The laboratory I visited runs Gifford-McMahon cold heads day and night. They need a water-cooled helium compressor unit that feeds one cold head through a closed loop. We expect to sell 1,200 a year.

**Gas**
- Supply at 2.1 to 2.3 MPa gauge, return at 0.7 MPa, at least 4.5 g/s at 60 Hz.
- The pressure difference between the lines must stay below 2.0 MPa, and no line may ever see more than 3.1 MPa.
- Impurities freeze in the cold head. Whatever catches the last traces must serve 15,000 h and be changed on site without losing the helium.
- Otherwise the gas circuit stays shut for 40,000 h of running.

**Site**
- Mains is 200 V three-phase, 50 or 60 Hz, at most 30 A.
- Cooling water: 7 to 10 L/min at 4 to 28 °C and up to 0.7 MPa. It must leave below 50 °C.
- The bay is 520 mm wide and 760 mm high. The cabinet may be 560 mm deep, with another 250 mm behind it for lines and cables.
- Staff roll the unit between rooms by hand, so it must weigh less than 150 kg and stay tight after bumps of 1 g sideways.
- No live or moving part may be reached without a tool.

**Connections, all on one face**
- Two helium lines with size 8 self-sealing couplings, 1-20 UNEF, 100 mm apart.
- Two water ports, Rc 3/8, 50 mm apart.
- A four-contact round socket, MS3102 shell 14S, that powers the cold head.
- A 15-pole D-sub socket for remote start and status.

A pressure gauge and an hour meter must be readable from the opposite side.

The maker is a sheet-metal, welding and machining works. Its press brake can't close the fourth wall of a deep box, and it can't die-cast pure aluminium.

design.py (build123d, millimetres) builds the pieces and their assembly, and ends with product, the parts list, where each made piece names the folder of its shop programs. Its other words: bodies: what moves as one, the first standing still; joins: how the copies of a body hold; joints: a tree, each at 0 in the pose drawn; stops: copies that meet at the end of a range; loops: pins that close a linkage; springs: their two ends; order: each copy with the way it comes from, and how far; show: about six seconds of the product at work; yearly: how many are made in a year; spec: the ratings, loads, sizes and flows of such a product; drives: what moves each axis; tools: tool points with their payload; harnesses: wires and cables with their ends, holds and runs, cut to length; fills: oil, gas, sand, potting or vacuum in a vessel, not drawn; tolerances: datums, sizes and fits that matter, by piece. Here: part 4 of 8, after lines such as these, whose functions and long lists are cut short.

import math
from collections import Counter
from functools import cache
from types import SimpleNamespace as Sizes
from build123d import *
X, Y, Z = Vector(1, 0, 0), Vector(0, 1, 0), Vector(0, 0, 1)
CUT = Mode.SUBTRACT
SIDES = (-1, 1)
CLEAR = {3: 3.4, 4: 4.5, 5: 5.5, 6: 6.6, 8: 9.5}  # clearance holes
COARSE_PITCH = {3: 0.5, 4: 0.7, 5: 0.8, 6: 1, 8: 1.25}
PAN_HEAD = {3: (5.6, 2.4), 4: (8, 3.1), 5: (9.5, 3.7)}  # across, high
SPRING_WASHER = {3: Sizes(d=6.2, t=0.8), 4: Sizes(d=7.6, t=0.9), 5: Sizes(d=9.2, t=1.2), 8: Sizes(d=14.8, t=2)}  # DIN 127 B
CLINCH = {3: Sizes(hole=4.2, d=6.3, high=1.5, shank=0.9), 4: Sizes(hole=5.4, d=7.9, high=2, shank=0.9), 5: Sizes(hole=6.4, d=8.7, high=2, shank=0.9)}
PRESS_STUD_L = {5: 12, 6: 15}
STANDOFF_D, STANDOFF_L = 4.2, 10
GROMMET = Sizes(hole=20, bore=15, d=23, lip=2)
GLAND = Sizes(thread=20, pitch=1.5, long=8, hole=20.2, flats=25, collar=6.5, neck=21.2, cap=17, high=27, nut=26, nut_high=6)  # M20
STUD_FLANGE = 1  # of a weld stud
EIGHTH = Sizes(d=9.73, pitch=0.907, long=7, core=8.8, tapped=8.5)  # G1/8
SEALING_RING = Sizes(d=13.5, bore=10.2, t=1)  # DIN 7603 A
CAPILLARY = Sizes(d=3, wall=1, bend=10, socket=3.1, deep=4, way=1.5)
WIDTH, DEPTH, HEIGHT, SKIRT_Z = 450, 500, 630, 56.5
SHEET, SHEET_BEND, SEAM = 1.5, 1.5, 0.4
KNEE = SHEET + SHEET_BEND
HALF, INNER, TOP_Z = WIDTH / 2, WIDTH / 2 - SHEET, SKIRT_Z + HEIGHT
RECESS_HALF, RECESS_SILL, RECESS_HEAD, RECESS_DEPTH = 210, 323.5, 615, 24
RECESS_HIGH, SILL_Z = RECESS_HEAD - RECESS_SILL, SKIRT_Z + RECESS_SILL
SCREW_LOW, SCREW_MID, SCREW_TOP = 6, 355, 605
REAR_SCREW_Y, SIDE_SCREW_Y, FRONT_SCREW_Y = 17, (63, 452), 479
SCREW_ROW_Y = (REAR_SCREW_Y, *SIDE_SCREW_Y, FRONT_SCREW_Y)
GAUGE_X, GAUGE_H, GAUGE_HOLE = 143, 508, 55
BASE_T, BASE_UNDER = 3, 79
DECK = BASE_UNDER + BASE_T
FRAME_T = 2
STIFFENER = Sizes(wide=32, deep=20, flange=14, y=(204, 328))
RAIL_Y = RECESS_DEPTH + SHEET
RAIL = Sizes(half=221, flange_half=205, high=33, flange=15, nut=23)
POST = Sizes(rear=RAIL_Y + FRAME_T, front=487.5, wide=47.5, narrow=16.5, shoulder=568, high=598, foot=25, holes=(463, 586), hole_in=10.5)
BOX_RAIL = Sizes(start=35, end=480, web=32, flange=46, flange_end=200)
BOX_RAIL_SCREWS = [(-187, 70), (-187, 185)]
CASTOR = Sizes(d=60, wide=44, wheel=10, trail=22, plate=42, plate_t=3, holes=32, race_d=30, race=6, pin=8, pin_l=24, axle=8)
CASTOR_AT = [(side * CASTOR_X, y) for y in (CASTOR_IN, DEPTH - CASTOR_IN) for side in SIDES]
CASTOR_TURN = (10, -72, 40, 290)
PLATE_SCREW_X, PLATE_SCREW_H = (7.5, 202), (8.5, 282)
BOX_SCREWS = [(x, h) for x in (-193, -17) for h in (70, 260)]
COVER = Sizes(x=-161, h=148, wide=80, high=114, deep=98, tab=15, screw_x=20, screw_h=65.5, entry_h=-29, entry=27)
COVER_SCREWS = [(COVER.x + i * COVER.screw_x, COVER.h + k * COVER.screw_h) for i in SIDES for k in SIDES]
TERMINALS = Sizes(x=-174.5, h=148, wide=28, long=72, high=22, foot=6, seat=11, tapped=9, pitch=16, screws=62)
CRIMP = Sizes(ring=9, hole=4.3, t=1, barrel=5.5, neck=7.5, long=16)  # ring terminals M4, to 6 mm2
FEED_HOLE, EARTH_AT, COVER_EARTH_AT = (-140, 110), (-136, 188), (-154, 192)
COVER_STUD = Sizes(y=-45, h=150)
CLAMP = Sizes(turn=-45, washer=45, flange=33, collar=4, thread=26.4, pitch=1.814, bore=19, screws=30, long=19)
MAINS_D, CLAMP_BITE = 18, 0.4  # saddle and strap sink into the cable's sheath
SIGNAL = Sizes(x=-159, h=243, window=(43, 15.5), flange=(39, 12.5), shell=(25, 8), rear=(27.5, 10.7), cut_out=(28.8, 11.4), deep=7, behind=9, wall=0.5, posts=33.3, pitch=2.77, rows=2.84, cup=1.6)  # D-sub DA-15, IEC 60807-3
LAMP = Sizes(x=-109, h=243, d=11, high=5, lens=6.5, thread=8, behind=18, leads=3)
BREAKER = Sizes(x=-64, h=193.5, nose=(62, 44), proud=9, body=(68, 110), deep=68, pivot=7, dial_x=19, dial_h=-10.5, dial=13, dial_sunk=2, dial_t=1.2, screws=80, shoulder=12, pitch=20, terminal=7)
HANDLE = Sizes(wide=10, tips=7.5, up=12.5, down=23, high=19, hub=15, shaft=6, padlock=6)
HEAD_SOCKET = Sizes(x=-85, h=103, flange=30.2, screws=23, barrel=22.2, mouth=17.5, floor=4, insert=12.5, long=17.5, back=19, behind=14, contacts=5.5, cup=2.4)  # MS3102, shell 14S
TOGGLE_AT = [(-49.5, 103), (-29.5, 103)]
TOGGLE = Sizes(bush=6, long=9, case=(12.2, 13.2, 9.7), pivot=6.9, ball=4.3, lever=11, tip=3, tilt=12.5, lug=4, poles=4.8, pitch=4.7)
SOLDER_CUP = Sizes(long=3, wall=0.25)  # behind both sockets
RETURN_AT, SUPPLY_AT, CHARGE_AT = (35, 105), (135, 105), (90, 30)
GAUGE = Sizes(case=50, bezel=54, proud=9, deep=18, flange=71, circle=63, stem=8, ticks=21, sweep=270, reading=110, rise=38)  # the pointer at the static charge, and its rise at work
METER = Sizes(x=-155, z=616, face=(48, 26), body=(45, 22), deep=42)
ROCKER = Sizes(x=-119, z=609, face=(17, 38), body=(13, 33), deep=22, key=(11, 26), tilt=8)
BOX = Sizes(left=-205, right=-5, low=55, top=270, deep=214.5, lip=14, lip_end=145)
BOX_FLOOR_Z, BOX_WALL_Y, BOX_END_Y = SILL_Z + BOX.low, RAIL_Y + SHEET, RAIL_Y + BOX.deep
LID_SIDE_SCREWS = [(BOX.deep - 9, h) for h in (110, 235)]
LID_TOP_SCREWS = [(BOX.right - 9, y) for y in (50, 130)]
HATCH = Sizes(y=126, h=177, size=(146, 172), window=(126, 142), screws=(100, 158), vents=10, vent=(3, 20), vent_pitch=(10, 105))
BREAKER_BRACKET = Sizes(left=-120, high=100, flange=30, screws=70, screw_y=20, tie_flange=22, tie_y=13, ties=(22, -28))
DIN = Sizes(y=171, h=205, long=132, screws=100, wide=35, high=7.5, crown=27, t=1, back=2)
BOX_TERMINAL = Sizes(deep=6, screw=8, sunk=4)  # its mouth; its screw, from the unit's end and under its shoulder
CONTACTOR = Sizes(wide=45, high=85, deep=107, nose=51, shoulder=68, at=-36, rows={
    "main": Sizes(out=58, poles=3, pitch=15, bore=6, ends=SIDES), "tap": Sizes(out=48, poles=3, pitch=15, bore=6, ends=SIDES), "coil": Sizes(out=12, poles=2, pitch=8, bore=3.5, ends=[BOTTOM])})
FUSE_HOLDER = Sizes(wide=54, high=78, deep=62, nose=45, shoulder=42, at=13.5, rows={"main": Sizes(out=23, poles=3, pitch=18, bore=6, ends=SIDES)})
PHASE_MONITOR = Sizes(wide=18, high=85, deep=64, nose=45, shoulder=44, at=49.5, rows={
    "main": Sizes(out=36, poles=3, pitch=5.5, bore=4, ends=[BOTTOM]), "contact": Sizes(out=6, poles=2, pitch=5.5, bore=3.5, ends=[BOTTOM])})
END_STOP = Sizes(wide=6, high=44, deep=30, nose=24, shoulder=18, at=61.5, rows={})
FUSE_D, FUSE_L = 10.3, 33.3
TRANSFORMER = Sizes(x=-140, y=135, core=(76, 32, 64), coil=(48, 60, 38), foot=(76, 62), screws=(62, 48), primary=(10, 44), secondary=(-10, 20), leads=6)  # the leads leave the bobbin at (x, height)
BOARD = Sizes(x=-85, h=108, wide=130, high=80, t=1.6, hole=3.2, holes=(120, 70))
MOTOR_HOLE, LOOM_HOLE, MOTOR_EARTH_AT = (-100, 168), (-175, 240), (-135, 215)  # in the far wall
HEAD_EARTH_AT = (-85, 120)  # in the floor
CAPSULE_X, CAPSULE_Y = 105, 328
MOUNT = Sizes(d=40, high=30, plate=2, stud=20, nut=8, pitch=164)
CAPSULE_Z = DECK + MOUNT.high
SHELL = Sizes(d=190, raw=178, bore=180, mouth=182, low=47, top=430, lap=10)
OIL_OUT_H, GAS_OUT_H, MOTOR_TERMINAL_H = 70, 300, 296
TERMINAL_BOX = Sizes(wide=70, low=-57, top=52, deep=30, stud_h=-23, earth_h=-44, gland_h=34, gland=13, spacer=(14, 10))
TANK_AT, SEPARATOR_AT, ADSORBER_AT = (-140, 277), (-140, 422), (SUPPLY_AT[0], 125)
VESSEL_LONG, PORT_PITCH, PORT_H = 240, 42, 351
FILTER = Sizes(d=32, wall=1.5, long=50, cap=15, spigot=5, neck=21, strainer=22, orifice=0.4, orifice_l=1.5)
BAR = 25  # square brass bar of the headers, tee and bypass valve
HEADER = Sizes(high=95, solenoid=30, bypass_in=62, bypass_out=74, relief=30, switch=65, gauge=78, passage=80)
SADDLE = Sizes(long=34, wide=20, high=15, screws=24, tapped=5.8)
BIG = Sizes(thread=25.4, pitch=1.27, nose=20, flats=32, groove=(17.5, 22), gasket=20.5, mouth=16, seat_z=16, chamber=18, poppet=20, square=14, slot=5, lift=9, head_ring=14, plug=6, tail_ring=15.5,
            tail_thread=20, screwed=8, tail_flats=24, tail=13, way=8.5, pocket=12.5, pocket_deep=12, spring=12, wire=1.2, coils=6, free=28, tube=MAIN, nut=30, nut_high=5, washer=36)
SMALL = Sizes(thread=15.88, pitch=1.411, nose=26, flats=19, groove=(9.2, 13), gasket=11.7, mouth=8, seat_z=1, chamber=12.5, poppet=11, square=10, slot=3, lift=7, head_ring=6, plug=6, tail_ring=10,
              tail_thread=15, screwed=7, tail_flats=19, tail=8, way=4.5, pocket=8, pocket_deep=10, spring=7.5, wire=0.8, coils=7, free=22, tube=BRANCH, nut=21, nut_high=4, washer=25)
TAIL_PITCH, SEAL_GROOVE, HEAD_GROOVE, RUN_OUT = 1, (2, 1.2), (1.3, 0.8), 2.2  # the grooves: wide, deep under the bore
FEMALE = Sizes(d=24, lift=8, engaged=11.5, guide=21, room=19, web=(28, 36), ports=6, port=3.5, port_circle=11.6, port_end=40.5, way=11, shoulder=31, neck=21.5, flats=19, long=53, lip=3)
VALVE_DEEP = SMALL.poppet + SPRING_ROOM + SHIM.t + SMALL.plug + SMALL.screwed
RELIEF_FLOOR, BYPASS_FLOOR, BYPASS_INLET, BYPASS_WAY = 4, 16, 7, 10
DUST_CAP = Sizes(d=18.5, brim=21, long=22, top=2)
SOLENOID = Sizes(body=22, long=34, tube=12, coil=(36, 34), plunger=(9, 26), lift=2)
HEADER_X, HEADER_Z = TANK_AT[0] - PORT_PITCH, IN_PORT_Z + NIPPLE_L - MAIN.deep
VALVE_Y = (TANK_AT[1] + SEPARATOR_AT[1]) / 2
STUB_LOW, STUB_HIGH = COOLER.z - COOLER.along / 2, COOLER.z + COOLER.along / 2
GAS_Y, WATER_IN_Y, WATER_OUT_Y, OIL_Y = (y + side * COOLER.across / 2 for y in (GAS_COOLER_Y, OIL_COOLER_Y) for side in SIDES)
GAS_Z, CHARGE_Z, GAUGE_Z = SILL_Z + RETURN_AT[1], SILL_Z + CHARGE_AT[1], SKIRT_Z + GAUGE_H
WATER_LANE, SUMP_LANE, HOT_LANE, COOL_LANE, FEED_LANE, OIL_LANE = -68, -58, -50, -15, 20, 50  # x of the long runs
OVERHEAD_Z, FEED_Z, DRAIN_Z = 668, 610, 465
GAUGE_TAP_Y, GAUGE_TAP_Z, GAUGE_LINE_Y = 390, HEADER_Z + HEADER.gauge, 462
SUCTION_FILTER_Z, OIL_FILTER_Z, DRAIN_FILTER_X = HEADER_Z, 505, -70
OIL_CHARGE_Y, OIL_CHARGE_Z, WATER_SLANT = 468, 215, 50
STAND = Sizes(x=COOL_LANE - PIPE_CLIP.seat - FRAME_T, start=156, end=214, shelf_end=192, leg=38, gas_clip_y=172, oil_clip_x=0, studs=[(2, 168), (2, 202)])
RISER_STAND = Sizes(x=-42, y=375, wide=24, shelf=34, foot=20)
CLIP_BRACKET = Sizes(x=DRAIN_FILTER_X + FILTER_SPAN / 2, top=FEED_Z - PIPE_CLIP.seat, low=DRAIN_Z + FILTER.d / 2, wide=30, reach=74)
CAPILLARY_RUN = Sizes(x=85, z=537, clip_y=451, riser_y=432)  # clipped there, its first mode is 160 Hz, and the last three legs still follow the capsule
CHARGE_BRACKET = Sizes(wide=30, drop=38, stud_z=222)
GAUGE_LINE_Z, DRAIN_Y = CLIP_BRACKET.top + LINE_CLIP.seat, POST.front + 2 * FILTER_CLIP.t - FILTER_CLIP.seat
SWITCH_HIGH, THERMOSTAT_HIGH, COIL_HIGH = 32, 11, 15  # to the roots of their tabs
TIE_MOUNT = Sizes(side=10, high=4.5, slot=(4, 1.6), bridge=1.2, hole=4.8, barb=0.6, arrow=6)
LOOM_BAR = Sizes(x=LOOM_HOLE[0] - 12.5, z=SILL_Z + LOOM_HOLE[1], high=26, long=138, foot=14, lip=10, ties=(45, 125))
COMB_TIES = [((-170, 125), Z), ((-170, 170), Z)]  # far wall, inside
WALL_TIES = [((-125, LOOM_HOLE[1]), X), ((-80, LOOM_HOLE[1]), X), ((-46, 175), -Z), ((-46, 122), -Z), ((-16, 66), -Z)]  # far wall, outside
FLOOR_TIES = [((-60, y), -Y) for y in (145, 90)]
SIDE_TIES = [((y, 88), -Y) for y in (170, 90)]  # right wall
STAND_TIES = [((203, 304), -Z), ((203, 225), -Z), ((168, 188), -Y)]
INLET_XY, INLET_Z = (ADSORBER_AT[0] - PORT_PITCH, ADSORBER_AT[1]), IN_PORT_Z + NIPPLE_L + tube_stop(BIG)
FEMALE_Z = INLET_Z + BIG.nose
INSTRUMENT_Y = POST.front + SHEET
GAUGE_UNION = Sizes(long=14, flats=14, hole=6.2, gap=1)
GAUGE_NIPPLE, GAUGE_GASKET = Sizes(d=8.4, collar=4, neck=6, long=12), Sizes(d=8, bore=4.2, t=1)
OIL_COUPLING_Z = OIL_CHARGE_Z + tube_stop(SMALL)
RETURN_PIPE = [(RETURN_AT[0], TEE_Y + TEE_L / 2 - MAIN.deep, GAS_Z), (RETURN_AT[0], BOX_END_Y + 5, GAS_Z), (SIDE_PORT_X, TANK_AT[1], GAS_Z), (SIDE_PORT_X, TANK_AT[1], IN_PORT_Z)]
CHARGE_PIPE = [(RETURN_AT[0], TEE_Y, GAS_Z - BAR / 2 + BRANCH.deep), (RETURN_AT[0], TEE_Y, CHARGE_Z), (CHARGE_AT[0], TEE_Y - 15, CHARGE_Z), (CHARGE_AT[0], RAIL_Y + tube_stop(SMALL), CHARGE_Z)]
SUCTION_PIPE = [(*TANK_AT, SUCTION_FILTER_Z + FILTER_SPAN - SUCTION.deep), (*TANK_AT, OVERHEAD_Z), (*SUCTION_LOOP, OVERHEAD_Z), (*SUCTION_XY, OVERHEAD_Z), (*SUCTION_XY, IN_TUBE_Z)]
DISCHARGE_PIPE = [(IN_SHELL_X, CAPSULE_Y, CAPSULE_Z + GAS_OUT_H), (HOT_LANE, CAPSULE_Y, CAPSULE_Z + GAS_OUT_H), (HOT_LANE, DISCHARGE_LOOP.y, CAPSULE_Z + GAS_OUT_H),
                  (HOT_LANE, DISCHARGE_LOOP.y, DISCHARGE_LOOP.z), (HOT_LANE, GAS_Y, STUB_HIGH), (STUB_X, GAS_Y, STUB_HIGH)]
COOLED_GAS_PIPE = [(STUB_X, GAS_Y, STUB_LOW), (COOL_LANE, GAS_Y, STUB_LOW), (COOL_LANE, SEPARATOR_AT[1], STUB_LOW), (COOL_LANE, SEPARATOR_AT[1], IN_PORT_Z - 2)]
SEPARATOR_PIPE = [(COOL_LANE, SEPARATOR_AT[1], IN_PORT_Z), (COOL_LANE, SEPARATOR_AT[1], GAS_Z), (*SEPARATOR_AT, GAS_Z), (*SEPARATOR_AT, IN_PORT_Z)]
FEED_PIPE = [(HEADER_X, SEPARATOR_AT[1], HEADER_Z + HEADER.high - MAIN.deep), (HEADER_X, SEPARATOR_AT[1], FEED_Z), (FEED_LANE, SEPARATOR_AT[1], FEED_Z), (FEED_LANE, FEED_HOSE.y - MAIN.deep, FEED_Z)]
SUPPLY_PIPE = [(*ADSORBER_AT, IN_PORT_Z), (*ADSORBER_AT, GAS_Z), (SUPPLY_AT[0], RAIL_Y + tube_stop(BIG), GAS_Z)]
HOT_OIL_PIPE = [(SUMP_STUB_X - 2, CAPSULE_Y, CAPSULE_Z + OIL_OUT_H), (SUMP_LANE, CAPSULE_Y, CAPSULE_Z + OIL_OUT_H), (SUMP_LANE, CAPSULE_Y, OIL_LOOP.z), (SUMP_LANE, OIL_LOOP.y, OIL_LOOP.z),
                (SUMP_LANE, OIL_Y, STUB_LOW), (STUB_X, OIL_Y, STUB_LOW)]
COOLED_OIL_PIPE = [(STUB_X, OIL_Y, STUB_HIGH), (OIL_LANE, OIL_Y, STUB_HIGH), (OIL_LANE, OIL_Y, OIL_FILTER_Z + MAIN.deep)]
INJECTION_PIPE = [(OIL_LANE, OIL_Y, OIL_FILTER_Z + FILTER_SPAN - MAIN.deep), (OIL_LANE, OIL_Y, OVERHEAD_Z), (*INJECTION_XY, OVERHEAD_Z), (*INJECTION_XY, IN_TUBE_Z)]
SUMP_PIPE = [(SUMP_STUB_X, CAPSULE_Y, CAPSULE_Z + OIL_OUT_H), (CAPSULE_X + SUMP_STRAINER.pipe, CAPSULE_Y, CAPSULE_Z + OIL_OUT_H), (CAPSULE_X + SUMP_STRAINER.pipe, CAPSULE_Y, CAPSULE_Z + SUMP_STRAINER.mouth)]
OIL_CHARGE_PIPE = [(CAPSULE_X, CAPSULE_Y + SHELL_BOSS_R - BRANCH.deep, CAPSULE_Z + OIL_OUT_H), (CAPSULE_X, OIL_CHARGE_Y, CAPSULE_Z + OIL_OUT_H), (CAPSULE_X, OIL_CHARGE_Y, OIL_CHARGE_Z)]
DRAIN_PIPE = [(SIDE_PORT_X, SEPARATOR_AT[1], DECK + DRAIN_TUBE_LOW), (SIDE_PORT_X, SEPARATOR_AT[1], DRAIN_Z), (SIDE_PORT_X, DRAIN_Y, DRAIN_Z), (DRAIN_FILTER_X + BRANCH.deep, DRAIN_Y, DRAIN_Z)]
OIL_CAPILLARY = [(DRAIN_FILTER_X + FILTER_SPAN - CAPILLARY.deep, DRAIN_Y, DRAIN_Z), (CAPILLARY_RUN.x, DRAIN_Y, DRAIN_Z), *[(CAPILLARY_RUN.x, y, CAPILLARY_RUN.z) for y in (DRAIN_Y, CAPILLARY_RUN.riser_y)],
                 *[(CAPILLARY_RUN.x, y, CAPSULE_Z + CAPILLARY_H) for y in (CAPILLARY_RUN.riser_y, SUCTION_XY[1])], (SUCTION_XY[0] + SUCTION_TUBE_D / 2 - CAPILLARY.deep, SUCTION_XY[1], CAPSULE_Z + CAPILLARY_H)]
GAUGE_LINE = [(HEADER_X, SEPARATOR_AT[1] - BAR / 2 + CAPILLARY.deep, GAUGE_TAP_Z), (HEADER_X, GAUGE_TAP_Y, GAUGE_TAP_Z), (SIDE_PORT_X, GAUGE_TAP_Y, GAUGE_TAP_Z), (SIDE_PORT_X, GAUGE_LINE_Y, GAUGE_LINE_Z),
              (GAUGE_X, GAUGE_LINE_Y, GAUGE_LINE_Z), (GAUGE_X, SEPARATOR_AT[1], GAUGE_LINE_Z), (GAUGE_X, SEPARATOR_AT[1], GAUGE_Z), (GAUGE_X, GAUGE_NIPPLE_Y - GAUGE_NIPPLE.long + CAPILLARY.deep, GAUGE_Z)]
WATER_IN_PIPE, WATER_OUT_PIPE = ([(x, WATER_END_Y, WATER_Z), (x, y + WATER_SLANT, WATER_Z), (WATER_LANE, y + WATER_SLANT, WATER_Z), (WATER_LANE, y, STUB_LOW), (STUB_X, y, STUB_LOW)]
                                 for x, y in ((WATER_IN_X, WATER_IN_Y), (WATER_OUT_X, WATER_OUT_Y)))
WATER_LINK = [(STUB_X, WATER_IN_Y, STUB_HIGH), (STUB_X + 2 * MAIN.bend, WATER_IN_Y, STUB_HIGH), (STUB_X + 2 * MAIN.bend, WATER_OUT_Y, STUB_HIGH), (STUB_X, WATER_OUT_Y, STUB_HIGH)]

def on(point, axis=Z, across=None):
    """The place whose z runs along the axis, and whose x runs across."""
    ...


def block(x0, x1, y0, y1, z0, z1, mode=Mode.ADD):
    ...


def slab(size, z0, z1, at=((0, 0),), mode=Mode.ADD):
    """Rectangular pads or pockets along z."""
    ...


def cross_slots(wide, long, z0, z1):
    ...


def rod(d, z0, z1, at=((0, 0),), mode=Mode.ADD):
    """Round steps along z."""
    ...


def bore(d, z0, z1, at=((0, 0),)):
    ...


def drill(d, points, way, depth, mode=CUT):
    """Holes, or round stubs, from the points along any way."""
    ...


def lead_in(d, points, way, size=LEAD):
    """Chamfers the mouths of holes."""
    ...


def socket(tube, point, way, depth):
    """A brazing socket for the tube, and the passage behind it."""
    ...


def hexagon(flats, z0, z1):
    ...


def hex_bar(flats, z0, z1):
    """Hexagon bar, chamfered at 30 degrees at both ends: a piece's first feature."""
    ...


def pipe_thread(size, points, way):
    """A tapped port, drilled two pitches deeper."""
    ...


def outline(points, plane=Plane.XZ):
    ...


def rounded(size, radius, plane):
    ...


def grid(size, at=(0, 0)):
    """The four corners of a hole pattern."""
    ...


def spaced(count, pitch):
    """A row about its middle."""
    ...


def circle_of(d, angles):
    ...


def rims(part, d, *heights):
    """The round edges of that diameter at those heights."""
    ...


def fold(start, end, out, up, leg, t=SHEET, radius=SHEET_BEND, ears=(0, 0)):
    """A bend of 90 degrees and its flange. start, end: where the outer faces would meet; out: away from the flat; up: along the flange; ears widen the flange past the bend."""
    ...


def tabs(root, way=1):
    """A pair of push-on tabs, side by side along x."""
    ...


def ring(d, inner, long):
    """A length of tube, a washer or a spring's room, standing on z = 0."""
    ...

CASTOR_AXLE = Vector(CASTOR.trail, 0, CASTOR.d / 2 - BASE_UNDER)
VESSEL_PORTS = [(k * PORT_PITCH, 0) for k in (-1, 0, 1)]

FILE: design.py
def make_union_nut():
    long = FEMALE.engaged + FEMALE.shoulder
    with BuildPart() as part:
        hex_bar(BIG.nut, 0, long + FEMALE.lip)
        bore(BIG.thread, 0, FEMALE.engaged + 2 * RUN_OUT)
        bore(FEMALE.d + 0.1, 0, long)
        bore(FEMALE.neck + 0.1, 0, long + FEMALE.lip)
    return part.part


def make_dust_cap():
    """Bought; its floor is on z = 0."""
    with BuildPart() as part:
        rod(DUST_CAP.d, DUST_CAP.top - DUST_CAP.long + 1, 0)
        rod(DUST_CAP.brim, 0, DUST_CAP.top)
        fillet(rims(part, DUST_CAP.brim, DUST_CAP.top), 0.8)
        bore(SMALL.thread, -DUST_CAP.long, 0)
    return part.part


# ================================================================ control box (origin at the middle of the sill, on its rear wall's outside)
HEAD_SOCKET_SCREWS = grid([HEAD_SOCKET.screws] * 2, (HEAD_SOCKET.x, HEAD_SOCKET.h))
SIGNAL_POSTS = [(SIGNAL.x + side * SIGNAL.posts / 2, SIGNAL.h) for side in SIDES]
TERMINAL_SCREWS = [(TERMINALS.x, TERMINALS.h + side * TERMINALS.screws / 2) for side in SIDES]
BOARD_SCREWS = grid(BOARD.holes, (BOARD.x, BOARD.h))
TRANSFORMER_SCREWS = grid(TRANSFORMER.screws, (TRANSFORMER.x, TRANSFORMER.y))
BRACKET_SCREWS = [(BOX_WALL_Y + BREAKER.deep + SHEET - BREAKER_BRACKET.screw_y, BREAKER.h + side * BREAKER_BRACKET.screws / 2) for side in SIDES]
DIN_SCREWS = [(DIN.y + side * DIN.screws / 2, DIN.h) for side in SIDES]


def make_control_box():
    """Floor, rear wall and right wall, with lips for the lid."""
    b, high = BOX, BOX.top - BOX.low
    with BuildPart() as part:
        block(b.left + KNEE, b.right - KNEE, KNEE, b.deep - KNEE, b.low, b.low + SHEET)
        fold((b.left + KNEE, 0, b.low), (b.right - KNEE, 0, b.low), -Y, Z, high)
        fold((b.left, 0, b.low + 2 * KNEE), (b.left, 0, b.top - KNEE), -X, Y, b.lip)
        fold((b.right, KNEE, b.low), (b.right, b.deep - KNEE, b.low), X, Z, high - KNEE)
        fold((b.right, KNEE, b.top), (b.right, b.lip_end, b.top), Z, -X, b.lip)
        with BuildSketch(Plane.XZ):  # rear wall
            for d, places in ((CLINCH[4].hole, BOX_SCREWS + COVER_SCREWS + [COVER_EARTH_AT]), (CLINCH[5].hole, [EARTH_AT]), (CLINCH[3].hole, HEAD_SOCKET_SCREWS + TERMINAL_SCREWS), (TOGGLE.bush + 0.2, TOGGLE_AT),
                              (LAMP.thread + 0.2, [(LAMP.x, LAMP.h)]), (HEAD_SOCKET.back + 1, [(HEAD_SOCKET.x, HEAD_SOCKET.h)]), (GROMMET.hole, [FEED_HOLE])):
                with Locations(*places):
                    Circle(d / 2)
            with Locations((SIGNAL.x, SIGNAL.h)):
                RectangleRounded(*SIGNAL.cut_out, 2)
                SlotCenterToCenter(SIGNAL.posts, CLEAR[3])
            with Locations((BREAKER.x, BREAKER.h)):
                Rectangle(BREAKER.nose[0] + 1, BREAKER.nose[1] + 1)
        extrude(amount=-SHEET, mode=CUT)
        drill(CLEAR[3], [(b.right, y - RAIL_Y, h) for y, h in BRACKET_SCREWS], -X, SHEET)
        drill(CLEAR[4], [(b.right, y - RAIL_Y, h) for y, h in DIN_SCREWS], -X, SHEET)
        drill(TIE_MOUNT.hole, [(b.right, y - RAIL_Y, h) for (y, h), _ in SIDE_TIES], -X, SHEET)
        bore(TIE_MOUNT.hole, b.low, b.low + SHEET, [(x, y - RAIL_Y) for (x, y), _ in FLOOR_TIES])
        bore(CLINCH[3].hole, b.top - SHEET, b.top, LID_TOP_SCREWS)
        bore(CLINCH[3].hole, b.low, b.low + SHEET, [(x, y - RAIL_Y) for x, y in TRANSFORMER_SCREWS])
        bore(CLINCH[4].hole, b.low, b.low + SHEET, [(HEAD_EARTH_AT[0], HEAD_EARTH_AT[1] - RAIL_Y)])
        bore(CLEAR[4], b.low, b.low + SHEET, [(x, y - RAIL_Y) for x, y in BOX_RAIL_SCREWS])
    return part.part


def make_control_box_end():
    """The far wall, spot-welded by two flanges round the floor and the right wall."""
    b = BOX
    right, low = b.right + SHEET, b.low - SHEET
    with BuildPart() as part:
        block(b.left + KNEE, right - KNEE, b.deep - SHEET, b.deep, low + KNEE, b.top)
        fold((b.left, b.deep, low + KNEE), (b.left, b.deep, b.top - KNEE), -X, -Y, b.lip)
        fold((right, b.deep, low + 2 * KNEE), (right, b.deep, b.top - KNEE), X, -Y, b.lip)
        fold((BOX_RAIL.flange - INNER + 2 * KNEE, b.deep, low), (right - 2 * KNEE, b.deep, low), -Z, -Y, b.lip)
        for d, places in ((GLAND.hole, [MOTOR_HOLE]), (GROMMET.hole, [LOOM_HOLE]), (CLINCH[4].hole, [MOTOR_EARTH_AT]), (STANDOFF_D, BOARD_SCREWS), (TIE_MOUNT.hole, [at for at, _ in COMB_TIES + WALL_TIES])):
            drill(d, [(x, b.deep, h) for x, h in places], -Y, SHEET)
        drill(CLINCH[3].hole, [(b.left, y, h) for y, h in LID_SIDE_SCREWS], X, SHEET)
    return part.part


def make_control_box_lid():
    """Covers the top and the left side. Origin at the rear end of its outer corner."""
    with BuildPart() as part:
        block(KNEE, BOX.right - BOX.left + SHEET, 0, BOX.deep, -SHEET, 0)
        fold((0, 0, 0), (0, BOX.deep, 0), -X, -Z, BOX.top - BOX.low)
        drill(CLEAR[3], [(0, y, h - BOX.top - SHEET) for y, h in LID_SIDE_SCREWS], X, SHEET)
        bore(CLEAR[3], -SHEET, 0, [(x - BOX.left + SHEET, y) for x, y in LID_TOP_SCREWS])
        middle = (HATCH.y, HATCH.h - BOX.top - SHEET)
        extrude(rounded(HATCH.window, 5, Plane.YZ.shift_origin((0, *middle))), amount=SHEET, mode=CUT)
        drill(CLINCH[3].hole, [(0, y, z) for y, z in grid(HATCH.screws, middle)], X, SHEET)
    return part.part


def make_fuse_hatch():
    """Behind the left panel; it gives the way to the fuses, and its slots let the switchgear's heat out."""
    h = HATCH
    with BuildPart() as part:
        with BuildSketch():
            RectangleRounded(*h.size, 5)
            with GridLocations(*h.screws, 2, 2):
                Circle(CLEAR[3] / 2, mode=CUT)
            with GridLocations(*h.vent_pitch, h.vents, 2):
                SlotOverall(h.vent[1], h.vent[0], rotation=90, mode=CUT)
        extrude(amount=SHEET)
    return part.part


def make_breaker_bracket():
    """Its free flange carries the signal loom. Origin at the middle of its outer corner, against the box's right wall."""
    b, wall = BREAKER_BRACKET, BOX.right - SHEET
    with BuildPart() as part:
        block(b.left - wall + KNEE, -KNEE, -SHEET, 0, -b.high / 2, b.high / 2)
        fold((0, 0, -b.high / 2), (0, 0, b.high / 2), X, -Y, b.flange)
        fold((b.left - wall, 0, -b.high / 2), (b.left - wall, 0, b.high / 2), -X, -Y, b.tie_flange)
        drill(TIE_MOUNT.hole, [(b.left - wall, -b.tie_y, z) for z in b.ties], X, SHEET)
        drill(CLEAR[4], [(BREAKER.x - wall, 0, side * BREAKER.screws / 2) for side in SIDES], -Y, SHEET)
        drill(CLINCH[3].hole, [(0, -b.screw_y, side * b.screws / 2) for side in SIDES], -X, SHEET)
    return part.part


def make_control_board():
    """The bare board, without its rectifier, interlock relays and the connectors of the looms."""
    with BuildPart() as part:
        slab((BOARD.wide, BOARD.high), 0, BOARD.t)
        bore(BOARD.hole, 0, BOARD.t, grid(BOARD.holes))
    return part.part


# ================================================================ bought electrics and instruments: z points out of the wall that carries them, y up
BREAKER_DIALS = [(side * BREAKER.dial_x, BREAKER.dial_h) for side in SIDES]
HEAD_CONTACTS = dict(zip("CDBA", grid([HEAD_SOCKET.contacts] * 2)))
SIGNAL_CONTACTS = dict(enumerate([(-x, side * SIGNAL.rows / 2) for count, side in ((8, 1), (7, -1)) for x in spaced(count, SIGNAL.pitch)], 1))
TERMINAL_POLES = [(side * TERMINALS.wide / 4, k * TERMINALS.pitch) for side in SIDES for k in (-1, 0, 1)]  # mains side, then breaker side


def make_main_breaker():
    """Motor breaker with a rotary handle and dials for the overload and short-circuit releases."""
    b = BREAKER
    with BuildPart() as part:
        slab(b.body, -b.deep, -b.shoulder)
        slab((b.body[0], b.nose[1] + 16), -b.shoulder, 0)
        extrude(rounded(b.nose, 1, Plane.XY), amount=b.proud)
        extrude(rounded((42, 17), 2, Plane.XY.offset(b.proud).shift_origin((1, 10, b.proud))), amount=-0.8, mode=CUT)  # position window
        bore(b.dial + 1.5, b.proud - b.dial_sunk, b.proud, BREAKER_DIALS)
        slab((6, 4), b.proud - b.dial_sunk, b.proud, [(x, h + b.dial / 2 + 1.5) for x, h in BREAKER_DIALS], CUT)  # index notches
        slab((3.5, 9), b.proud - b.dial_sunk + b.dial_t, b.proud + 0.5, [(x, h - 3.5) for x, h in BREAKER_DIALS])  # fingers that keep the dials
        slab((2.5, 6), b.proud, b.proud + 2, [(side * 26.5, 17) for side in SIDES])  # sealing lugs
        slab((5, 4), b.proud - 2, b.proud, [(14.5, 12.5)], CUT)  # trip flag
        slab((3.5, 4), b.proud - 1, b.proud + 0.4, [(13, 4.5)])  # padlock stop
        slab((0.5, b.nose[1] / 2), b.proud - 0.5, b.proud, [(side * 10, -b.nose[1] / 4) for side in SIDES], CUT)  # seams of the dials' fields
        slab((0.5, 4), b.proud - 0.5, b.proud, [(0, b.nose[1] / 2 - 2)], CUT)  # index of the handle
        slab((4, 3.5), b.proud - 1, b.proud, [(side * 12, -19.5) for side in SIDES], CUT)  # their screwdriver nicks
        bore(HANDLE.shaft + 0.1, -5, b.proud, [(0, b.pivot)])
        bore(4, -b.deep, 10 - b.deep, [(0, side * b.screws / 2) for side in SIDES])
        for side in SIDES:
            drill(b.terminal, [(x, side * b.body[1] / 2, -b.deep / 2) for x in spaced(3, b.pitch)], Y * -side, BOX_TERMINAL.deep)
            bore(b.terminal, -b.shoulder - BOX_TERMINAL.sunk, -b.shoulder, [(x, side * (b.body[1] / 2 - BOX_TERMINAL.screw)) for x in spaced(3, b.pitch)])
    return part.part


def make_breaker_dial(ticks):
    b = BREAKER
    with BuildPart() as part:
        rod(b.dial, 0, b.dial_t)
        with BuildSketch(Plane.XY.offset(b.dial_t)):
            with PolarLocations(b.dial / 2 - 1.5, ticks, -30, 240, endpoint=True):
                Rectangle(2, 0.6)
        extrude(amount=-0.3, mode=CUT)
    return part.part


def make_main_switch_handle():
    """Its long end takes a padlock."""
    h = HANDLE
    edge = [(h.tips / 2, -h.down), (h.wide / 2, 0), (h.tips / 2, h.up)]
    with BuildPart() as part:
        extrude(outline(edge + [(-x, y) for x, y in reversed(edge)], Plane.XY.offset(0.6)), amount=h.high - 0.6)
        fillet(part.edges().filter_by(Axis.X).group_by(Axis.Z)[-1], 3)
        drill(h.padlock, [(-h.wide, h.padlock - h.down, h.high / 2)], X, 2 * h.wide)
        rod(h.hub, 0.1, 4)
        rod(h.shaft, -BREAKER.proud - 4.9, 1)
    return part.part


def rail_device(size):
    """Slides on a 35 mm rail that runs along x; its back is on z = 0."""
    face = DIN.high - DIN.back
    with BuildPart() as part:
        slab((size.wide, size.high), 0, size.shoulder + face)
        slab((size.wide, size.nose), 0, size.deep + face)
        slab((size.wide, DIN.wide - 3), 0, face, mode=CUT)
        slab((size.wide, DIN.wide + 0.2), face - DIN.t - 0.2, face, mode=CUT)
        for name, row in size.rows.items():
            poles = spaced(row.poles, row.pitch)
            for side in row.ends:
                drill(row.bore, [(x, side * size.high / 2, row.out + face) for x in poles], Y * -side, BOX_TERMINAL.deep)
                if name == "main":
                    bore(row.bore, size.shoulder + face - BOX_TERMINAL.sunk, size.shoulder + face, [(x, side * (size.high / 2 - BOX_TERMINAL.screw)) for x in poles])
            if size is FUSE_HOLDER:
                bore(FUSE_D, size.deep + face - FUSE_L + 4, size.deep + face, [(x, 0) for x in poles])
    return part.part


def make_contactor():
    return rail_device(CONTACTOR)


def make_fuse_holder():
    return rail_device(FUSE_HOLDER)

def make_phase_monitor():
    return rail_device(PHASE_MONITOR)


def make_rail_end_stop():
    return rail_device(END_STOP)


def make_fuse():
    with BuildPart() as part:
        rod(FUSE_D, 0, FUSE_L)
    return part.part


def make_din_rail():
    with BuildPart() as part:
        slab((DIN.long, DIN.crown), 0, DIN.high)
        slab((DIN.long, DIN.wide), DIN.high - DIN.t, DIN.high)
        slab((DIN.long, DIN.crown - 2 * DIN.t), DIN.t, DIN.high, mode=CUT)
        bore(CLINCH[4].hole, 0, DIN.t, [(side * DIN.screws / 2, 0) for side in SIDES])
    return part.part


def make_transformer():
    t = TRANSFORMER
    with BuildPart() as part:
        slab(t.foot, 0, SHEET)
        slab(t.core, 0, t.core[2])
        extrude(rounded(t.coil, 8, Plane.XY.offset((t.core[2] - t.coil[2]) / 2)), amount=t.coil[2])
        bore(CLEAR[3], 0, SHEET, grid(t.screws))
    return part.part


def make_terminal_block():
    t = TERMINALS
    with BuildPart() as part:
        slab((t.wide, t.long), 0, t.foot)
        slab((t.wide, 3 * t.pitch + 3), 0, t.high)
        slab((t.wide, t.pitch - 3), t.seat, t.high, [(0, k * t.pitch) for k in (-1, 0, 1)], CUT)
        bore(5, t.seat - t.tapped, t.seat, TERMINAL_POLES)
        bore(CLEAR[3], 0, t.foot, [(0, side * t.screws / 2) for side in SIDES])
    return part.part


def make_earth_lug(c=CRIMP):
    with BuildPart() as part:
        rod(c.ring, 0, c.t)
        block(-2.5, 2.5, 0, c.neck + 1, 0, c.t)
        drill(c.barrel, [(0, c.neck, c.barrel / 2)], Y, c.long - c.neck, Mode.ADD)
        bore(c.hole, 0, c.t)
    return part.part


def solder_cups(size, contacts):
    """On a socket's back."""
    rod(size.cup, -size.behind - SOLDER_CUP.long, -size.behind, contacts.values())
    bore(size.cup - 2 * SOLDER_CUP.wall, -size.behind - SOLDER_CUP.long, -size.behind, contacts.values())


def make_cold_head_socket():
    s = HEAD_SOCKET
    with BuildPart() as part:
        extrude(rounded([s.flange] * 2, 3.5, Plane.XY), amount=3)
        rod(s.barrel, 0, s.long)
        chamfer(rims(part, s.barrel, s.long), 0.8)
        rod(s.back, -s.behind, 0)
        solder_cups(s, HEAD_CONTACTS)
        bore(s.mouth, s.floor, s.long)
        bore(CLEAR[3], 0, 3, grid([s.screws] * 2))
    return part.part


def make_cold_head_insert():
    s, contacts = HEAD_SOCKET, HEAD_CONTACTS.values()
    with BuildPart() as part:
        rod(s.insert, s.floor, s.long - 1)
        bore(2.4, s.floor + 1, s.long, contacts)
        lead_in(2.4, [(x, y, s.long - 1) for x, y in contacts], -Z)
    return part.part


def signal_outline(less=0.0):
    with BuildSketch() as shell:
        Trapezoid(*SIGNAL.shell, 80, rotation=180)
        fillet(shell.vertices(), 2)
        if less:
            offset(amount=-less)
    return shell.sketch


def make_signal_socket():
    with BuildPart() as part:
        extrude(rounded(SIGNAL.flange, 1, Plane.XY), amount=1)
        extrude(signal_outline(), amount=SIGNAL.deep, dir=Z)
        extrude(signal_outline(SIGNAL.wall), amount=SIGNAL.deep, dir=Z, mode=CUT)
        extrude(rounded(SIGNAL.rear, 2.5, Plane.XY), amount=-SIGNAL.behind)
        solder_cups(SIGNAL, SIGNAL_CONTACTS)
        bore(3.1, 0, 1, [(side * SIGNAL.posts / 2, 0) for side in SIDES])
    return part.part


def make_signal_insert():
    with BuildPart() as part:
        extrude(signal_outline(SIGNAL.wall), amount=SIGNAL.deep, dir=Z)
        bore(1.1, 3, SIGNAL.deep, SIGNAL_CONTACTS.values())
    return part.part


def make_jack_post():
    with BuildPart() as part:
        hexagon(5, 0, 5)
        rod(3, -5, 0)
        bore(2.6, 1, 5)
    return part.part


def make_valve_lamp():
    with BuildPart() as part:
        rod(LAMP.d, 0, LAMP.high)
        chamfer(rims(part, LAMP.d, LAMP.high), 1)
        rod(LAMP.thread, -LAMP.behind, 0)
        bore(LAMP.lens, 0, LAMP.high)
    return part.part


def make_lamp_lens():
    with BuildPart() as part:
        rod(LAMP.lens, 0, LAMP.high + 3)
        fillet(rims(part, LAMP.lens, LAMP.high + 3), 2.5)
    return part.part


def make_toggle_switch():
    with BuildPart() as part:
        slab(TOGGLE.case, -TOGGLE.case[2], 0)
        rod(TOGGLE.bush, 0, TOGGLE.long)
        bore(TOGGLE.ball + 0.1, TOGGLE.pivot - TOGGLE.ball / 2 - 0.05, TOGGLE.long)
        slab((2, 0.8), -TOGGLE.case[2] - TOGGLE.lug, -TOGGLE.case[2], [(x, y) for x in spaced(2, TOGGLE.poles) for y in spaced(3, TOGGLE.pitch)])
    return part.part


def make_toggle_lever():
    with BuildPart() as part:
        Sphere(TOGGLE.ball / 2)
        Cone(1, TOGGLE.tip / 2, TOGGLE.lever + 1, align=(Align.CENTER, Align.CENTER, Align.MIN))
        fillet(rims(part, TOGGLE.tip, TOGGLE.lever + 1), 1.2)
    return part.part


def snap_in(unit, proud):
    """A bezel in front of the plate, a case with two tabs behind it, and two catches."""
    extrude(rounded(unit.face, 1, Plane.XY), amount=proud)
    slab(unit.body, -unit.deep, 0)
    tabs(-unit.deep, -1)
    for side in SIDES:
        edge = side * unit.body[1] / 2
        extrude(outline([(edge, -SHEET), (edge + side * 0.6, -SHEET), (edge, -SHEET - 6)], Plane.YZ), amount=3, both=True)


def make_hour_meter():
    with BuildPart() as part:
        snap_in(METER, 3)
        slab((34, 10), 2, 3, [(0, 2)], CUT)
        slab((4, 8), 2, 2.6, [((k - 2.5) * 5.2, 2) for k in range(6)])  # number wheels
    return part.part


def make_drive_switch():
    with BuildPart() as part:
        snap_in(ROCKER, 2)
        slab((ROCKER.key[0] + 0.2, ROCKER.key[1] + 2.5), -8, 2, mode=CUT)
    return part.part


def make_drive_rocker():
    wide, long = ROCKER.key
    with BuildPart() as part:
        extrude(outline([(-long / 2, -3), (long / 2, -3), (long / 2, 6), (0, 4), (-long / 2, 6)], Plane.YZ), amount=wide / 2, both=True)
    return part.part


def make_gauge_case():
    g = GAUGE
    with BuildPart() as part:
        rod(g.flange, 0, 1)
        rod(g.bezel, 0, g.proud)
        fillet(rims(part, g.bezel, g.proud), 1.5)
        rod(g.case, -g.deep, 0)
        slab((14, 14), -g.deep - g.stem, -g.deep)
        rod(EIGHTH.d, -g.deep - g.stem - EIGHTH.long, -g.deep)
        bore(g.case - 3, 2, g.proud)
        bore(g.case, g.proud - 2.5, g.proud - 1)  # the bezel is rolled over the window
        bore(2.1, -4, 2)
        bore(CLEAR[3], 0, 1, circle_of(g.circle, (90, 210, 330)))
    return part.part


def make_gauge_dial():
    g = GAUGE
    with BuildPart() as part:
        rod(g.case - 3, 2, 3)
        bore(2.1, 2, 3)
        with BuildSketch(Plane.XY.offset(3)):
            for count, long in ((g.ticks, 3), (5, 6)):
                with PolarLocations(g.case / 2 - 3 - long / 2, count, 90 - g.sweep / 2, g.sweep, endpoint=True):
                    Rectangle(long, 0.7)
        extrude(amount=-0.3, mode=CUT)
    return part.part


def make_gauge_pointer():
    with BuildPart() as part:
        extrude(outline([(-1.3, -8), (1.3, -8), (0.3, 19), (-0.3, 19)], Plane.XY.offset(4)), amount=0.5)
        rod(5, 3.1, 5)
        rod(2, -3.9, 4)
    return part.part


def make_gauge_window():
    with BuildPart() as part:
        rod(GAUGE.case, GAUGE.proud - 2.5, GAUGE.proud - 1)
    return part.part


def make_gauge_union():
    """Swivel nut, G1/8: it draws the nipple against the gauge's stem, while gauge and line stand still."""
    with BuildPart() as part:
        hex_bar(GAUGE_UNION.flats, -GAUGE_UNION.long, 0)
        pipe_thread(EIGHTH, [Z * 0], -Z)
        bore(GAUGE_UNION.hole, -GAUGE_UNION.long, 0)
    return part.part


def make_gauge_nipple():
    """Brazed on the gauge line; its sealing face is on z = 0."""
    n = GAUGE_NIPPLE
    with BuildPart() as part:
        rod(n.d, -n.collar, 0)
        rod(n.neck, -n.long, 0)
        socket(CAPILLARY, (0, 0, -n.long), Z, n.long)
    return part.part


CLAMP_SCREW_Z, CLAMP_EAR = 13, 3


def clamp_saddle(side):
    """Half a sleeve with two ears, on that side of the cable."""
    low = CLAMP.collar if side > 0 else 0
    rod(CLAMP.bore + 4, low, CLAMP.long)
    extrude(rounded((CLAMP.screws + 10, 11), 5, Plane.XZ.offset(-side * CLAMP_EAR).shift_origin((0, side * CLAMP_EAR, CLAMP_SCREW_Z))), amount=3, dir=Y * side)
    block(-CLAMP.screws, CLAMP.screws, side * CLAMP_EAR, -side * CLAMP.screws, low, CLAMP.long, CUT)
    drill(CLEAR[4] if side > 0 else 4, [(k * CLAMP.screws / 2, 0, CLAMP_SCREW_Z) for k in SIDES], Y * side, 10)


def make_cable_clamp():
    """Two-screw connector for a 3/4 in conduit hole."""
    with BuildPart() as part:
        clamp_saddle(-1)
        with BuildSketch():
            RegularPolygon(CLAMP.flange / 2, 8, major_radius=False, rotation=22.5)
        extrude(amount=CLAMP.collar)
        rod(CLAMP.thread, -11, 0)
        bore(CLAMP.bore, -11, CLAMP.collar)
        bore(MAINS_D - 2 * CLAMP_BITE, 0, CLAMP.long)
    return part.part


def make_cable_clamp_strap():
    with BuildPart() as part:
        clamp_saddle(1)
        bore(MAINS_D - 2 * CLAMP_BITE, 0, CLAMP.long)
    return part.part


def make_clamp_washer():
    with BuildPart() as part:
        rod(CLAMP.washer, 0, 1)
        rod(CLAMP.washer - 8, 1, 2)
        chamfer(rims(part, CLAMP.washer - 8, 2), 0.9)
        bore(COVER.entry, 0, 2)
    return part.part


def make_grommet():
    with BuildPart() as part:
        rod(GROMMET.d, 0, GROMMET.lip)
        rod(GROMMET.d, -SHEET - GROMMET.lip, -SHEET)
        fillet(part.edges().filter_by(GeomType.CIRCLE), 0.8)
        rod(GROMMET.hole, -SHEET, 0)
        bore(GROMMET.bore, -SHEET - GROMMET.lip, GROMMET.lip)
    return part.part


# ================================================================ standard parts
def make_mount_lower_plate():
    with BuildPart() as part:
        rod(MOUNT.d - 0.6, 0, MOUNT.plate)
        rod(8, -MOUNT.stud, 0)
    return part.part


def make_mount_rubber():
    with BuildPart() as part:
        rod(MOUNT.d, MOUNT.plate, MOUNT.high - MOUNT.plate)
        bore(12.5, MOUNT.high - MOUNT.nut - 1, MOUNT.high)
    return part.part


def make_mount_upper_plate():
    with BuildPart() as part:
        rod(MOUNT.d - 0.6, MOUNT.high - MOUNT.plate, MOUNT.high)
        rod(12.5, MOUNT.high - MOUNT.nut - 1, MOUNT.high)
        bore(8, MOUNT.high - MOUNT.nut, MOUNT.high)
    return part.part


def shank(part, d, long):
    rod(d, -long, 0)
    chamfer(rims(part, d, -long), min(0.12 * d, 0.6))


@cache
def make_pan_screw(d, long):
    across, high = PAN_HEAD[d]
    with BuildPart() as part:
        rod(across, 0, high)
        fillet(rims(part, across, high), 0.55 * high)
        cross_slots(0.2 * d, 0.5 * across, 0.4 * high, high)
        shank(part, d, long)
    return part.part


def make_cap_screw(d, long):
    with BuildPart() as part:
        rod(1.5 * d + 1, 0, d)
        chamfer(rims(part, 1.5 * d + 1, d), d / 10)
        with BuildSketch(Plane.XY.offset(d)):
            RegularPolygon(0.375 * d, 6, major_radius=False)
        extrude(amount=-0.55 * d, mode=CUT)
        shank(part, d, long)
    return part.part


def make_hex_bolt(d, long, flats, high, flange=0):
    with BuildPart() as part:
        hexagon(flats, 0, high)
        if flange:
            rod(flange, 0, 1.5)
        shank(part, d, long)
    return part.part


def make_nut(d, flats, high, flange=0):
    with BuildPart() as part:
        hexagon(flats, 0, high)
        if flange:
            rod(flange, 0, 1.5)
        bore(d, 0, high)
    return part.part


def make_clinch_nut(d):
    with BuildPart() as part:
        rod(CLINCH[d].d, 0, CLINCH[d].high)
        rod(CLINCH[d].hole, -CLINCH[d].shank, 0)
        bore(d, -CLINCH[d].shank, CLINCH[d].high)
    return part.part


def make_weld_stud(d, long):
    with BuildPart() as part:
        rod(d + (1 if d > 6 else 1.5), 0, STUD_FLANGE)
        rod(d, 0, long)
        chamfer(rims(part, d, long), 0.6 * COARSE_PITCH[d])
    return part.part


def make_press_stud(d):
    # Its ribbed head sinks flush into the sheet at z = 0, and is left undrawn
    with BuildPart() as part:
        rod(d, 0, PRESS_STUD_L[d])
        chamfer(rims(part, d, PRESS_STUD_L[d]), 0.6 * COARSE_PITCH[d])
    return part.part


def make_spring_washer(d):
    """Pressed flat."""
    w = SPRING_WASHER[d]
    with BuildPart() as part:
        rod(w.d, 0, w.t)
        bore(d + 0.1, 0, w.t)
        block(0, w.d, -0.15, 0.15, 0, w.t, CUT)
    return part.part


def make_dowel(d, long):
    with BuildPart() as part:
        rod(d, 0, long)
        chamfer(rims(part, d, 0, long), d / 10)
    return part.part


def make_sealing_ring():
    return ring(SEALING_RING.d, SEALING_RING.bore, SEALING_RING.t)


def make_o_ring(inner, cord):
    with BuildPart() as part:
        Torus((inner + cord) / 2, cord / 2)
    return part.part


# ================================================================ where each copy stands
FLIP = Rot(180, 0, 0)


def face(at, y=RAIL_Y, axis=-Y):
    """On the connection face: (x, height over the sill)."""
    return on((at[0], y, SILL_Z + at[1]), axis)


def capsule(height, at=(0, 0)):
    x, y, *_ = at
    return Pos(CAPSULE_X + x, CAPSULE_Y + y, CAPSULE_Z + height)


def shifted(places, z):
    return [place * Pos(0, 0, z) for place in places]


def along_pipe(corners, leg, share, up):
    """A place on a pipe's straight leg, with x along it."""
    start, run = Vector(corners[leg]), Vector(corners[leg + 1]) - Vector(corners[leg])
    return on(start + run * share, run.cross(up).cross(run).normalized(), run.normalized())


def on_rail(at):
    return on((BOX.right - SHEET - DIN.back, DIN.y + at, SILL_Z + DIN.h), -X)


CASTORS = [Pos(x, y, BASE_UNDER) * Rot(0, 0, turn) for (x, y), turn in zip(CASTOR_AT, CASTOR_TURN)]
WHEELS = [castor * on(CASTOR_AXLE + Y * side * (CASTOR.wide / 2 - CASTOR.wheel), Y * side) for castor in CASTORS for side in SIDES]
TANK, SEPARATOR, ADSORBER = VESSELS = [Pos(x, y, DECK) for x, y in (TANK_AT, SEPARATOR_AT, ADSORBER_AT)]
PORTS = [vessel * Pos(x, y, PORT_H) for vessel in VESSELS for x, y in VESSEL_PORTS]
GAS_COUPLINGS = [face(RETURN_AT), face(SUPPLY_AT), Pos(*INLET_XY, INLET_Z)]  # return, supply, adsorber inlet
FEMALE_AT = [Pos(*INLET_XY, FEMALE_Z)]
GAS_POPPETS = shifted(GAS_COUPLINGS[:2], BIG.seat_z) + shifted(GAS_COUPLINGS[2:], BIG.seat_z - FEMALE.lift)
CHARGE_COUPLINGS = [face(CHARGE_AT), Pos(CAPSULE_X, OIL_CHARGE_Y, OIL_COUPLING_Z)]  # helium, oil
HEADER_PORTS = [*[on((HEADER_X, SEPARATOR_AT[1] + BAR / 2, HEADER_Z + h), Y) for h in (HEADER.relief, HEADER.switch)], Pos(HEADER_X, TANK_AT[1], HEADER_Z + HEADER.high)]
RELIEF = HEADER_PORTS[0] * Pos(0, 0, SEALING_RING.t + RELIEF_FLOOR)
BYPASS = Pos(HEADER_X, VALVE_Y, HEADER_Z + HEADER.bypass_in + BYPASS_INLET)
SMALL_POPPETS, VALVE_POPPETS = shifted(CHARGE_COUPLINGS, SMALL.seat_z), [RELIEF * FLIP, BYPASS * FLIP]
VALVE_PLUGS = shifted(VALVE_POPPETS, -VALVE_DEEP)
SOLENOID_AT = on((HEADER_X, VALVE_Y, HEADER_Z + HEADER.solenoid), X)
FILTERS = shifted([Pos(*TANK_AT, SUCTION_FILTER_Z), Pos(OIL_LANE, OIL_Y, OIL_FILTER_Z), on((DRAIN_FILTER_X, DRAIN_Y, DRAIN_Z), X)], FILTER.cap)  # suction, oil, drain
FILTER_OUTLETS = shifted(FILTERS, FILTER.long)
SADDLES = [along_pipe(DISCHARGE_PIPE, 1, 0.45, Z), along_pipe(COOLED_GAS_PIPE, 2, 0.5, Y), along_pipe(WATER_OUT_PIPE, 3, 0.6, Z)]
MOTOR_TERMINAL_AT = on((CAPSULE_X, CAPSULE_Y + SHELL.d / 2, CAPSULE_Z + MOTOR_TERMINAL_H), Y, -X)
CAPSULE_EARTH = MOTOR_TERMINAL_AT * Pos(0, TERMINAL_BOX.earth_h, 0) * Rot(0, 0, 45)
HEAD_EARTH = Pos(*HEAD_EARTH_AT, BOX_FLOOR_Z + SHEET) * Rot(0, 0, -45)
CHARGE_STUD = on((CAPSULE_X, CAPSULE_Y + SHELL.d / 2, CHARGE_BRACKET.stud_z), Y)
GLANDS = [face(MOTOR_HOLE, BOX_END_Y, Y), MOTOR_TERMINAL_AT * on((TERMINAL_BOX.wide / 2, TERMINAL_BOX.gland_h, TERMINAL_BOX.gland), X)]
PIPE_CLIPS = [on((COOL_LANE, STAND.gas_clip_y, STUB_LOW), X, -Z), on((COOL_LANE, RISER_STAND.y, STUB_LOW), Z, -X),  # cooled gas pipe
              on((STAND.oil_clip_x, OIL_Y, STUB_HIGH), Z, -Y), on((CLIP_BRACKET.x, SEPARATOR_AT[1], FEED_Z), Z, Y)]  # cooled oil pipe, adsorber feed pipe
FILTER_CLIP_AT = on((CLIP_BRACKET.x, DRAIN_Y, DRAIN_Z), -Y, Z)
LINE_CLIPS = [on((CLIP_BRACKET.x, GAUGE_LINE_Y, GAUGE_LINE_Z), Z, -Y), on((CAPILLARY_RUN.x, CAPILLARY_RUN.clip_y, CAPILLARY_RUN.z), X, Z)]  # gauge line, oil capillary
CLAMP_AT = face((COVER.x, COVER.h + COVER.entry_h), RECESS_DEPTH - COVER.deep - 2) * Rot(0, 0, CLAMP.turn)
BREAKER_AT = face((BREAKER.x, BREAKER.h), BOX_WALL_Y)
TOGGLES = [face(at, BOX_WALL_Y) for at in TOGGLE_AT]
GAUGE_AT, METER_AT, ROCKER_AT = (on((x, INSTRUMENT_Y, z), Y, -X) for x, z in ((GAUGE_X, GAUGE_Z), (METER.x, METER.z), (ROCKER.x, ROCKER.z)))
RING_TERMINALS = [face((TERMINALS.x + x, TERMINALS.h + h), RAIL_Y - TERMINALS.seat) * Rot(0, 0, math.copysign(90, -x)) for x, h in TERMINAL_POLES]
THERMOSTATS = [saddle * Pos(0, 0, SADDLE.high) * Rot(0, 0, turn) for saddle, turn in zip(SADDLES, (-90, 90, 90))]
PRESSURE_SWITCHES = [port * Pos(0, 0, SEALING_RING.t) * Rot(0, 0, turn) for port, turn in zip(HEADER_PORTS[1:], (180, 0))]
# Each pair of tabs by its lead: z runs along the tabs, and the cores leave toward +y
TAB_PAIRS = {**dict(zip(("discharge heat", "gas heat", "water heat"), shifted(THERMOSTATS, THERMOSTAT_HIGH))), **dict(zip(("high pressure", "low pressure"), shifted(PRESSURE_SWITCHES, SWITCH_HIGH))),
             "hour meter": METER_AT * Pos(0, 0, -METER.deep) * Rot(0, 180, 0), "drive switch": ROCKER_AT * Pos(0, 0, -ROCKER.deep) * Rot(0, 180, 0),
             "solenoid": SOLENOID_AT * on((0, COIL_HIGH, (SOLENOID.body + SOLENOID.coil[1]) / 2), Y, -Z)}
# Each row of tie mounts: the piece that carries it, and its places
TIE_ROWS = {"comb": ("Control box end-1", [on((x, BOX_END_Y - SHEET, SILL_Z + h), -Y, way) for (x, h), way in COMB_TIES]),
            "wall": ("Control box end-1", [on((x, BOX_END_Y, SILL_Z + h), Y, way) for (x, h), way in WALL_TIES]),
            "bar": ("Loom bar-1", [on((LOOM_BAR.x, BOX_END_Y + y, LOOM_BAR.z), X) for y in LOOM_BAR.ties]),
            "floor": ("Control box-1", [on((x, y, BOX_FLOOR_Z + SHEET), Z, way) for (x, y), way in FLOOR_TIES]),
            "side": ("Control box-1", [on((BOX.right - SHEET, y, SILL_Z + h), -X, way) for (y, h), way in SIDE_TIES]),
            "bracket": ("Breaker bracket-1", [on((BREAKER_BRACKET.left, BOX_WALL_Y + BREAKER.deep + SHEET - BREAKER_BRACKET.tie_y, SILL_Z + BREAKER.h + z), -X, -Z) for z in BREAKER_BRACKET.ties]),
            "stand": ("Pipe stand-1", [on((STAND.x + FRAME_T, y, z), X, way) for (y, z), way in STAND_TIES])}
PLATE_SCREWS = [(side * x, h) for h in PLATE_SCREW_H for side in SIDES for x in PLATE_SCREW_X]
TOP_ROW, MID_ROW, LOW_ROW = ([on((side * HALF, y, SKIRT_Z + h), X * side) for side in SIDES for y in row] for h, row in ((SCREW_TOP, SCREW_ROW_Y), (SCREW_MID, SIDE_SCREW_Y), (SCREW_LOW, SCREW_ROW_Y)))
HATCH_AT = on((BOX.left - SHEET, RAIL_Y + HATCH.y, SILL_Z + HATCH.h), -X)
COVER_STUD_AT = on((COVER.x + COVER.wide / 2 - SHEET, COVER_STUD.y, SILL_Z + COVER_STUD.h), -X)
BOARD_Y = BOX_END_Y - STANDOFF_L

PIPES = {"Return pipe": RETURN_PIPE, "Charge pipe": CHARGE_PIPE, "Suction pipe": SUCTION_PIPE, "Discharge pipe": DISCHARGE_PIPE, "Cooled gas pipe": COOLED_GAS_PIPE, "Separator pipe": SEPARATOR_PIPE,
         "Adsorber feed pipe": FEED_PIPE, "Supply pipe": SUPPLY_PIPE, "Hot oil pipe": HOT_OIL_PIPE, "Cooled oil pipe": COOLED_OIL_PIPE, "Injection pipe": INJECTION_PIPE, "Sump pipe": SUMP_PIPE, "Oil charge pipe": OIL_CHARGE_PIPE,
         "Oil drain pipe": DRAIN_PIPE, "Oil capillary": OIL_CAPILLARY, "Gauge line": GAUGE_LINE, "Water in pipe": WATER_IN_PIPE, "Water out pipe": WATER_OUT_PIPE, "Water link pipe": WATER_LINK}

AT = {
    # frame and skin
    "Base": [Pos(0, 0, DECK)],
    "Deck stiffener": [Pos(0, y, BASE_UNDER) for y in STIFFENER.y],
    "Left post": [Pos(-INNER, POST.rear, DECK), Pos(INNER, POST.front, DECK) * Rot(0, 0, 180)],
    "Right post": [Pos(INNER, POST.rear, DECK), Pos(-INNER, POST.front, DECK) * Rot(0, 0, 180)],
    "Rear rail": [Pos(0, RAIL_Y, SILL_Z + PLATE_SCREW_H[0] - RAIL.nut) * Rot(0, 180, 0), Pos(0, RAIL_Y, SILL_Z + PLATE_SCREW_H[1] + RAIL.nut)],
    "Box rail": [Pos(FRAME_T - INNER, 0, BOX_FLOOR_Z - FRAME_T)],
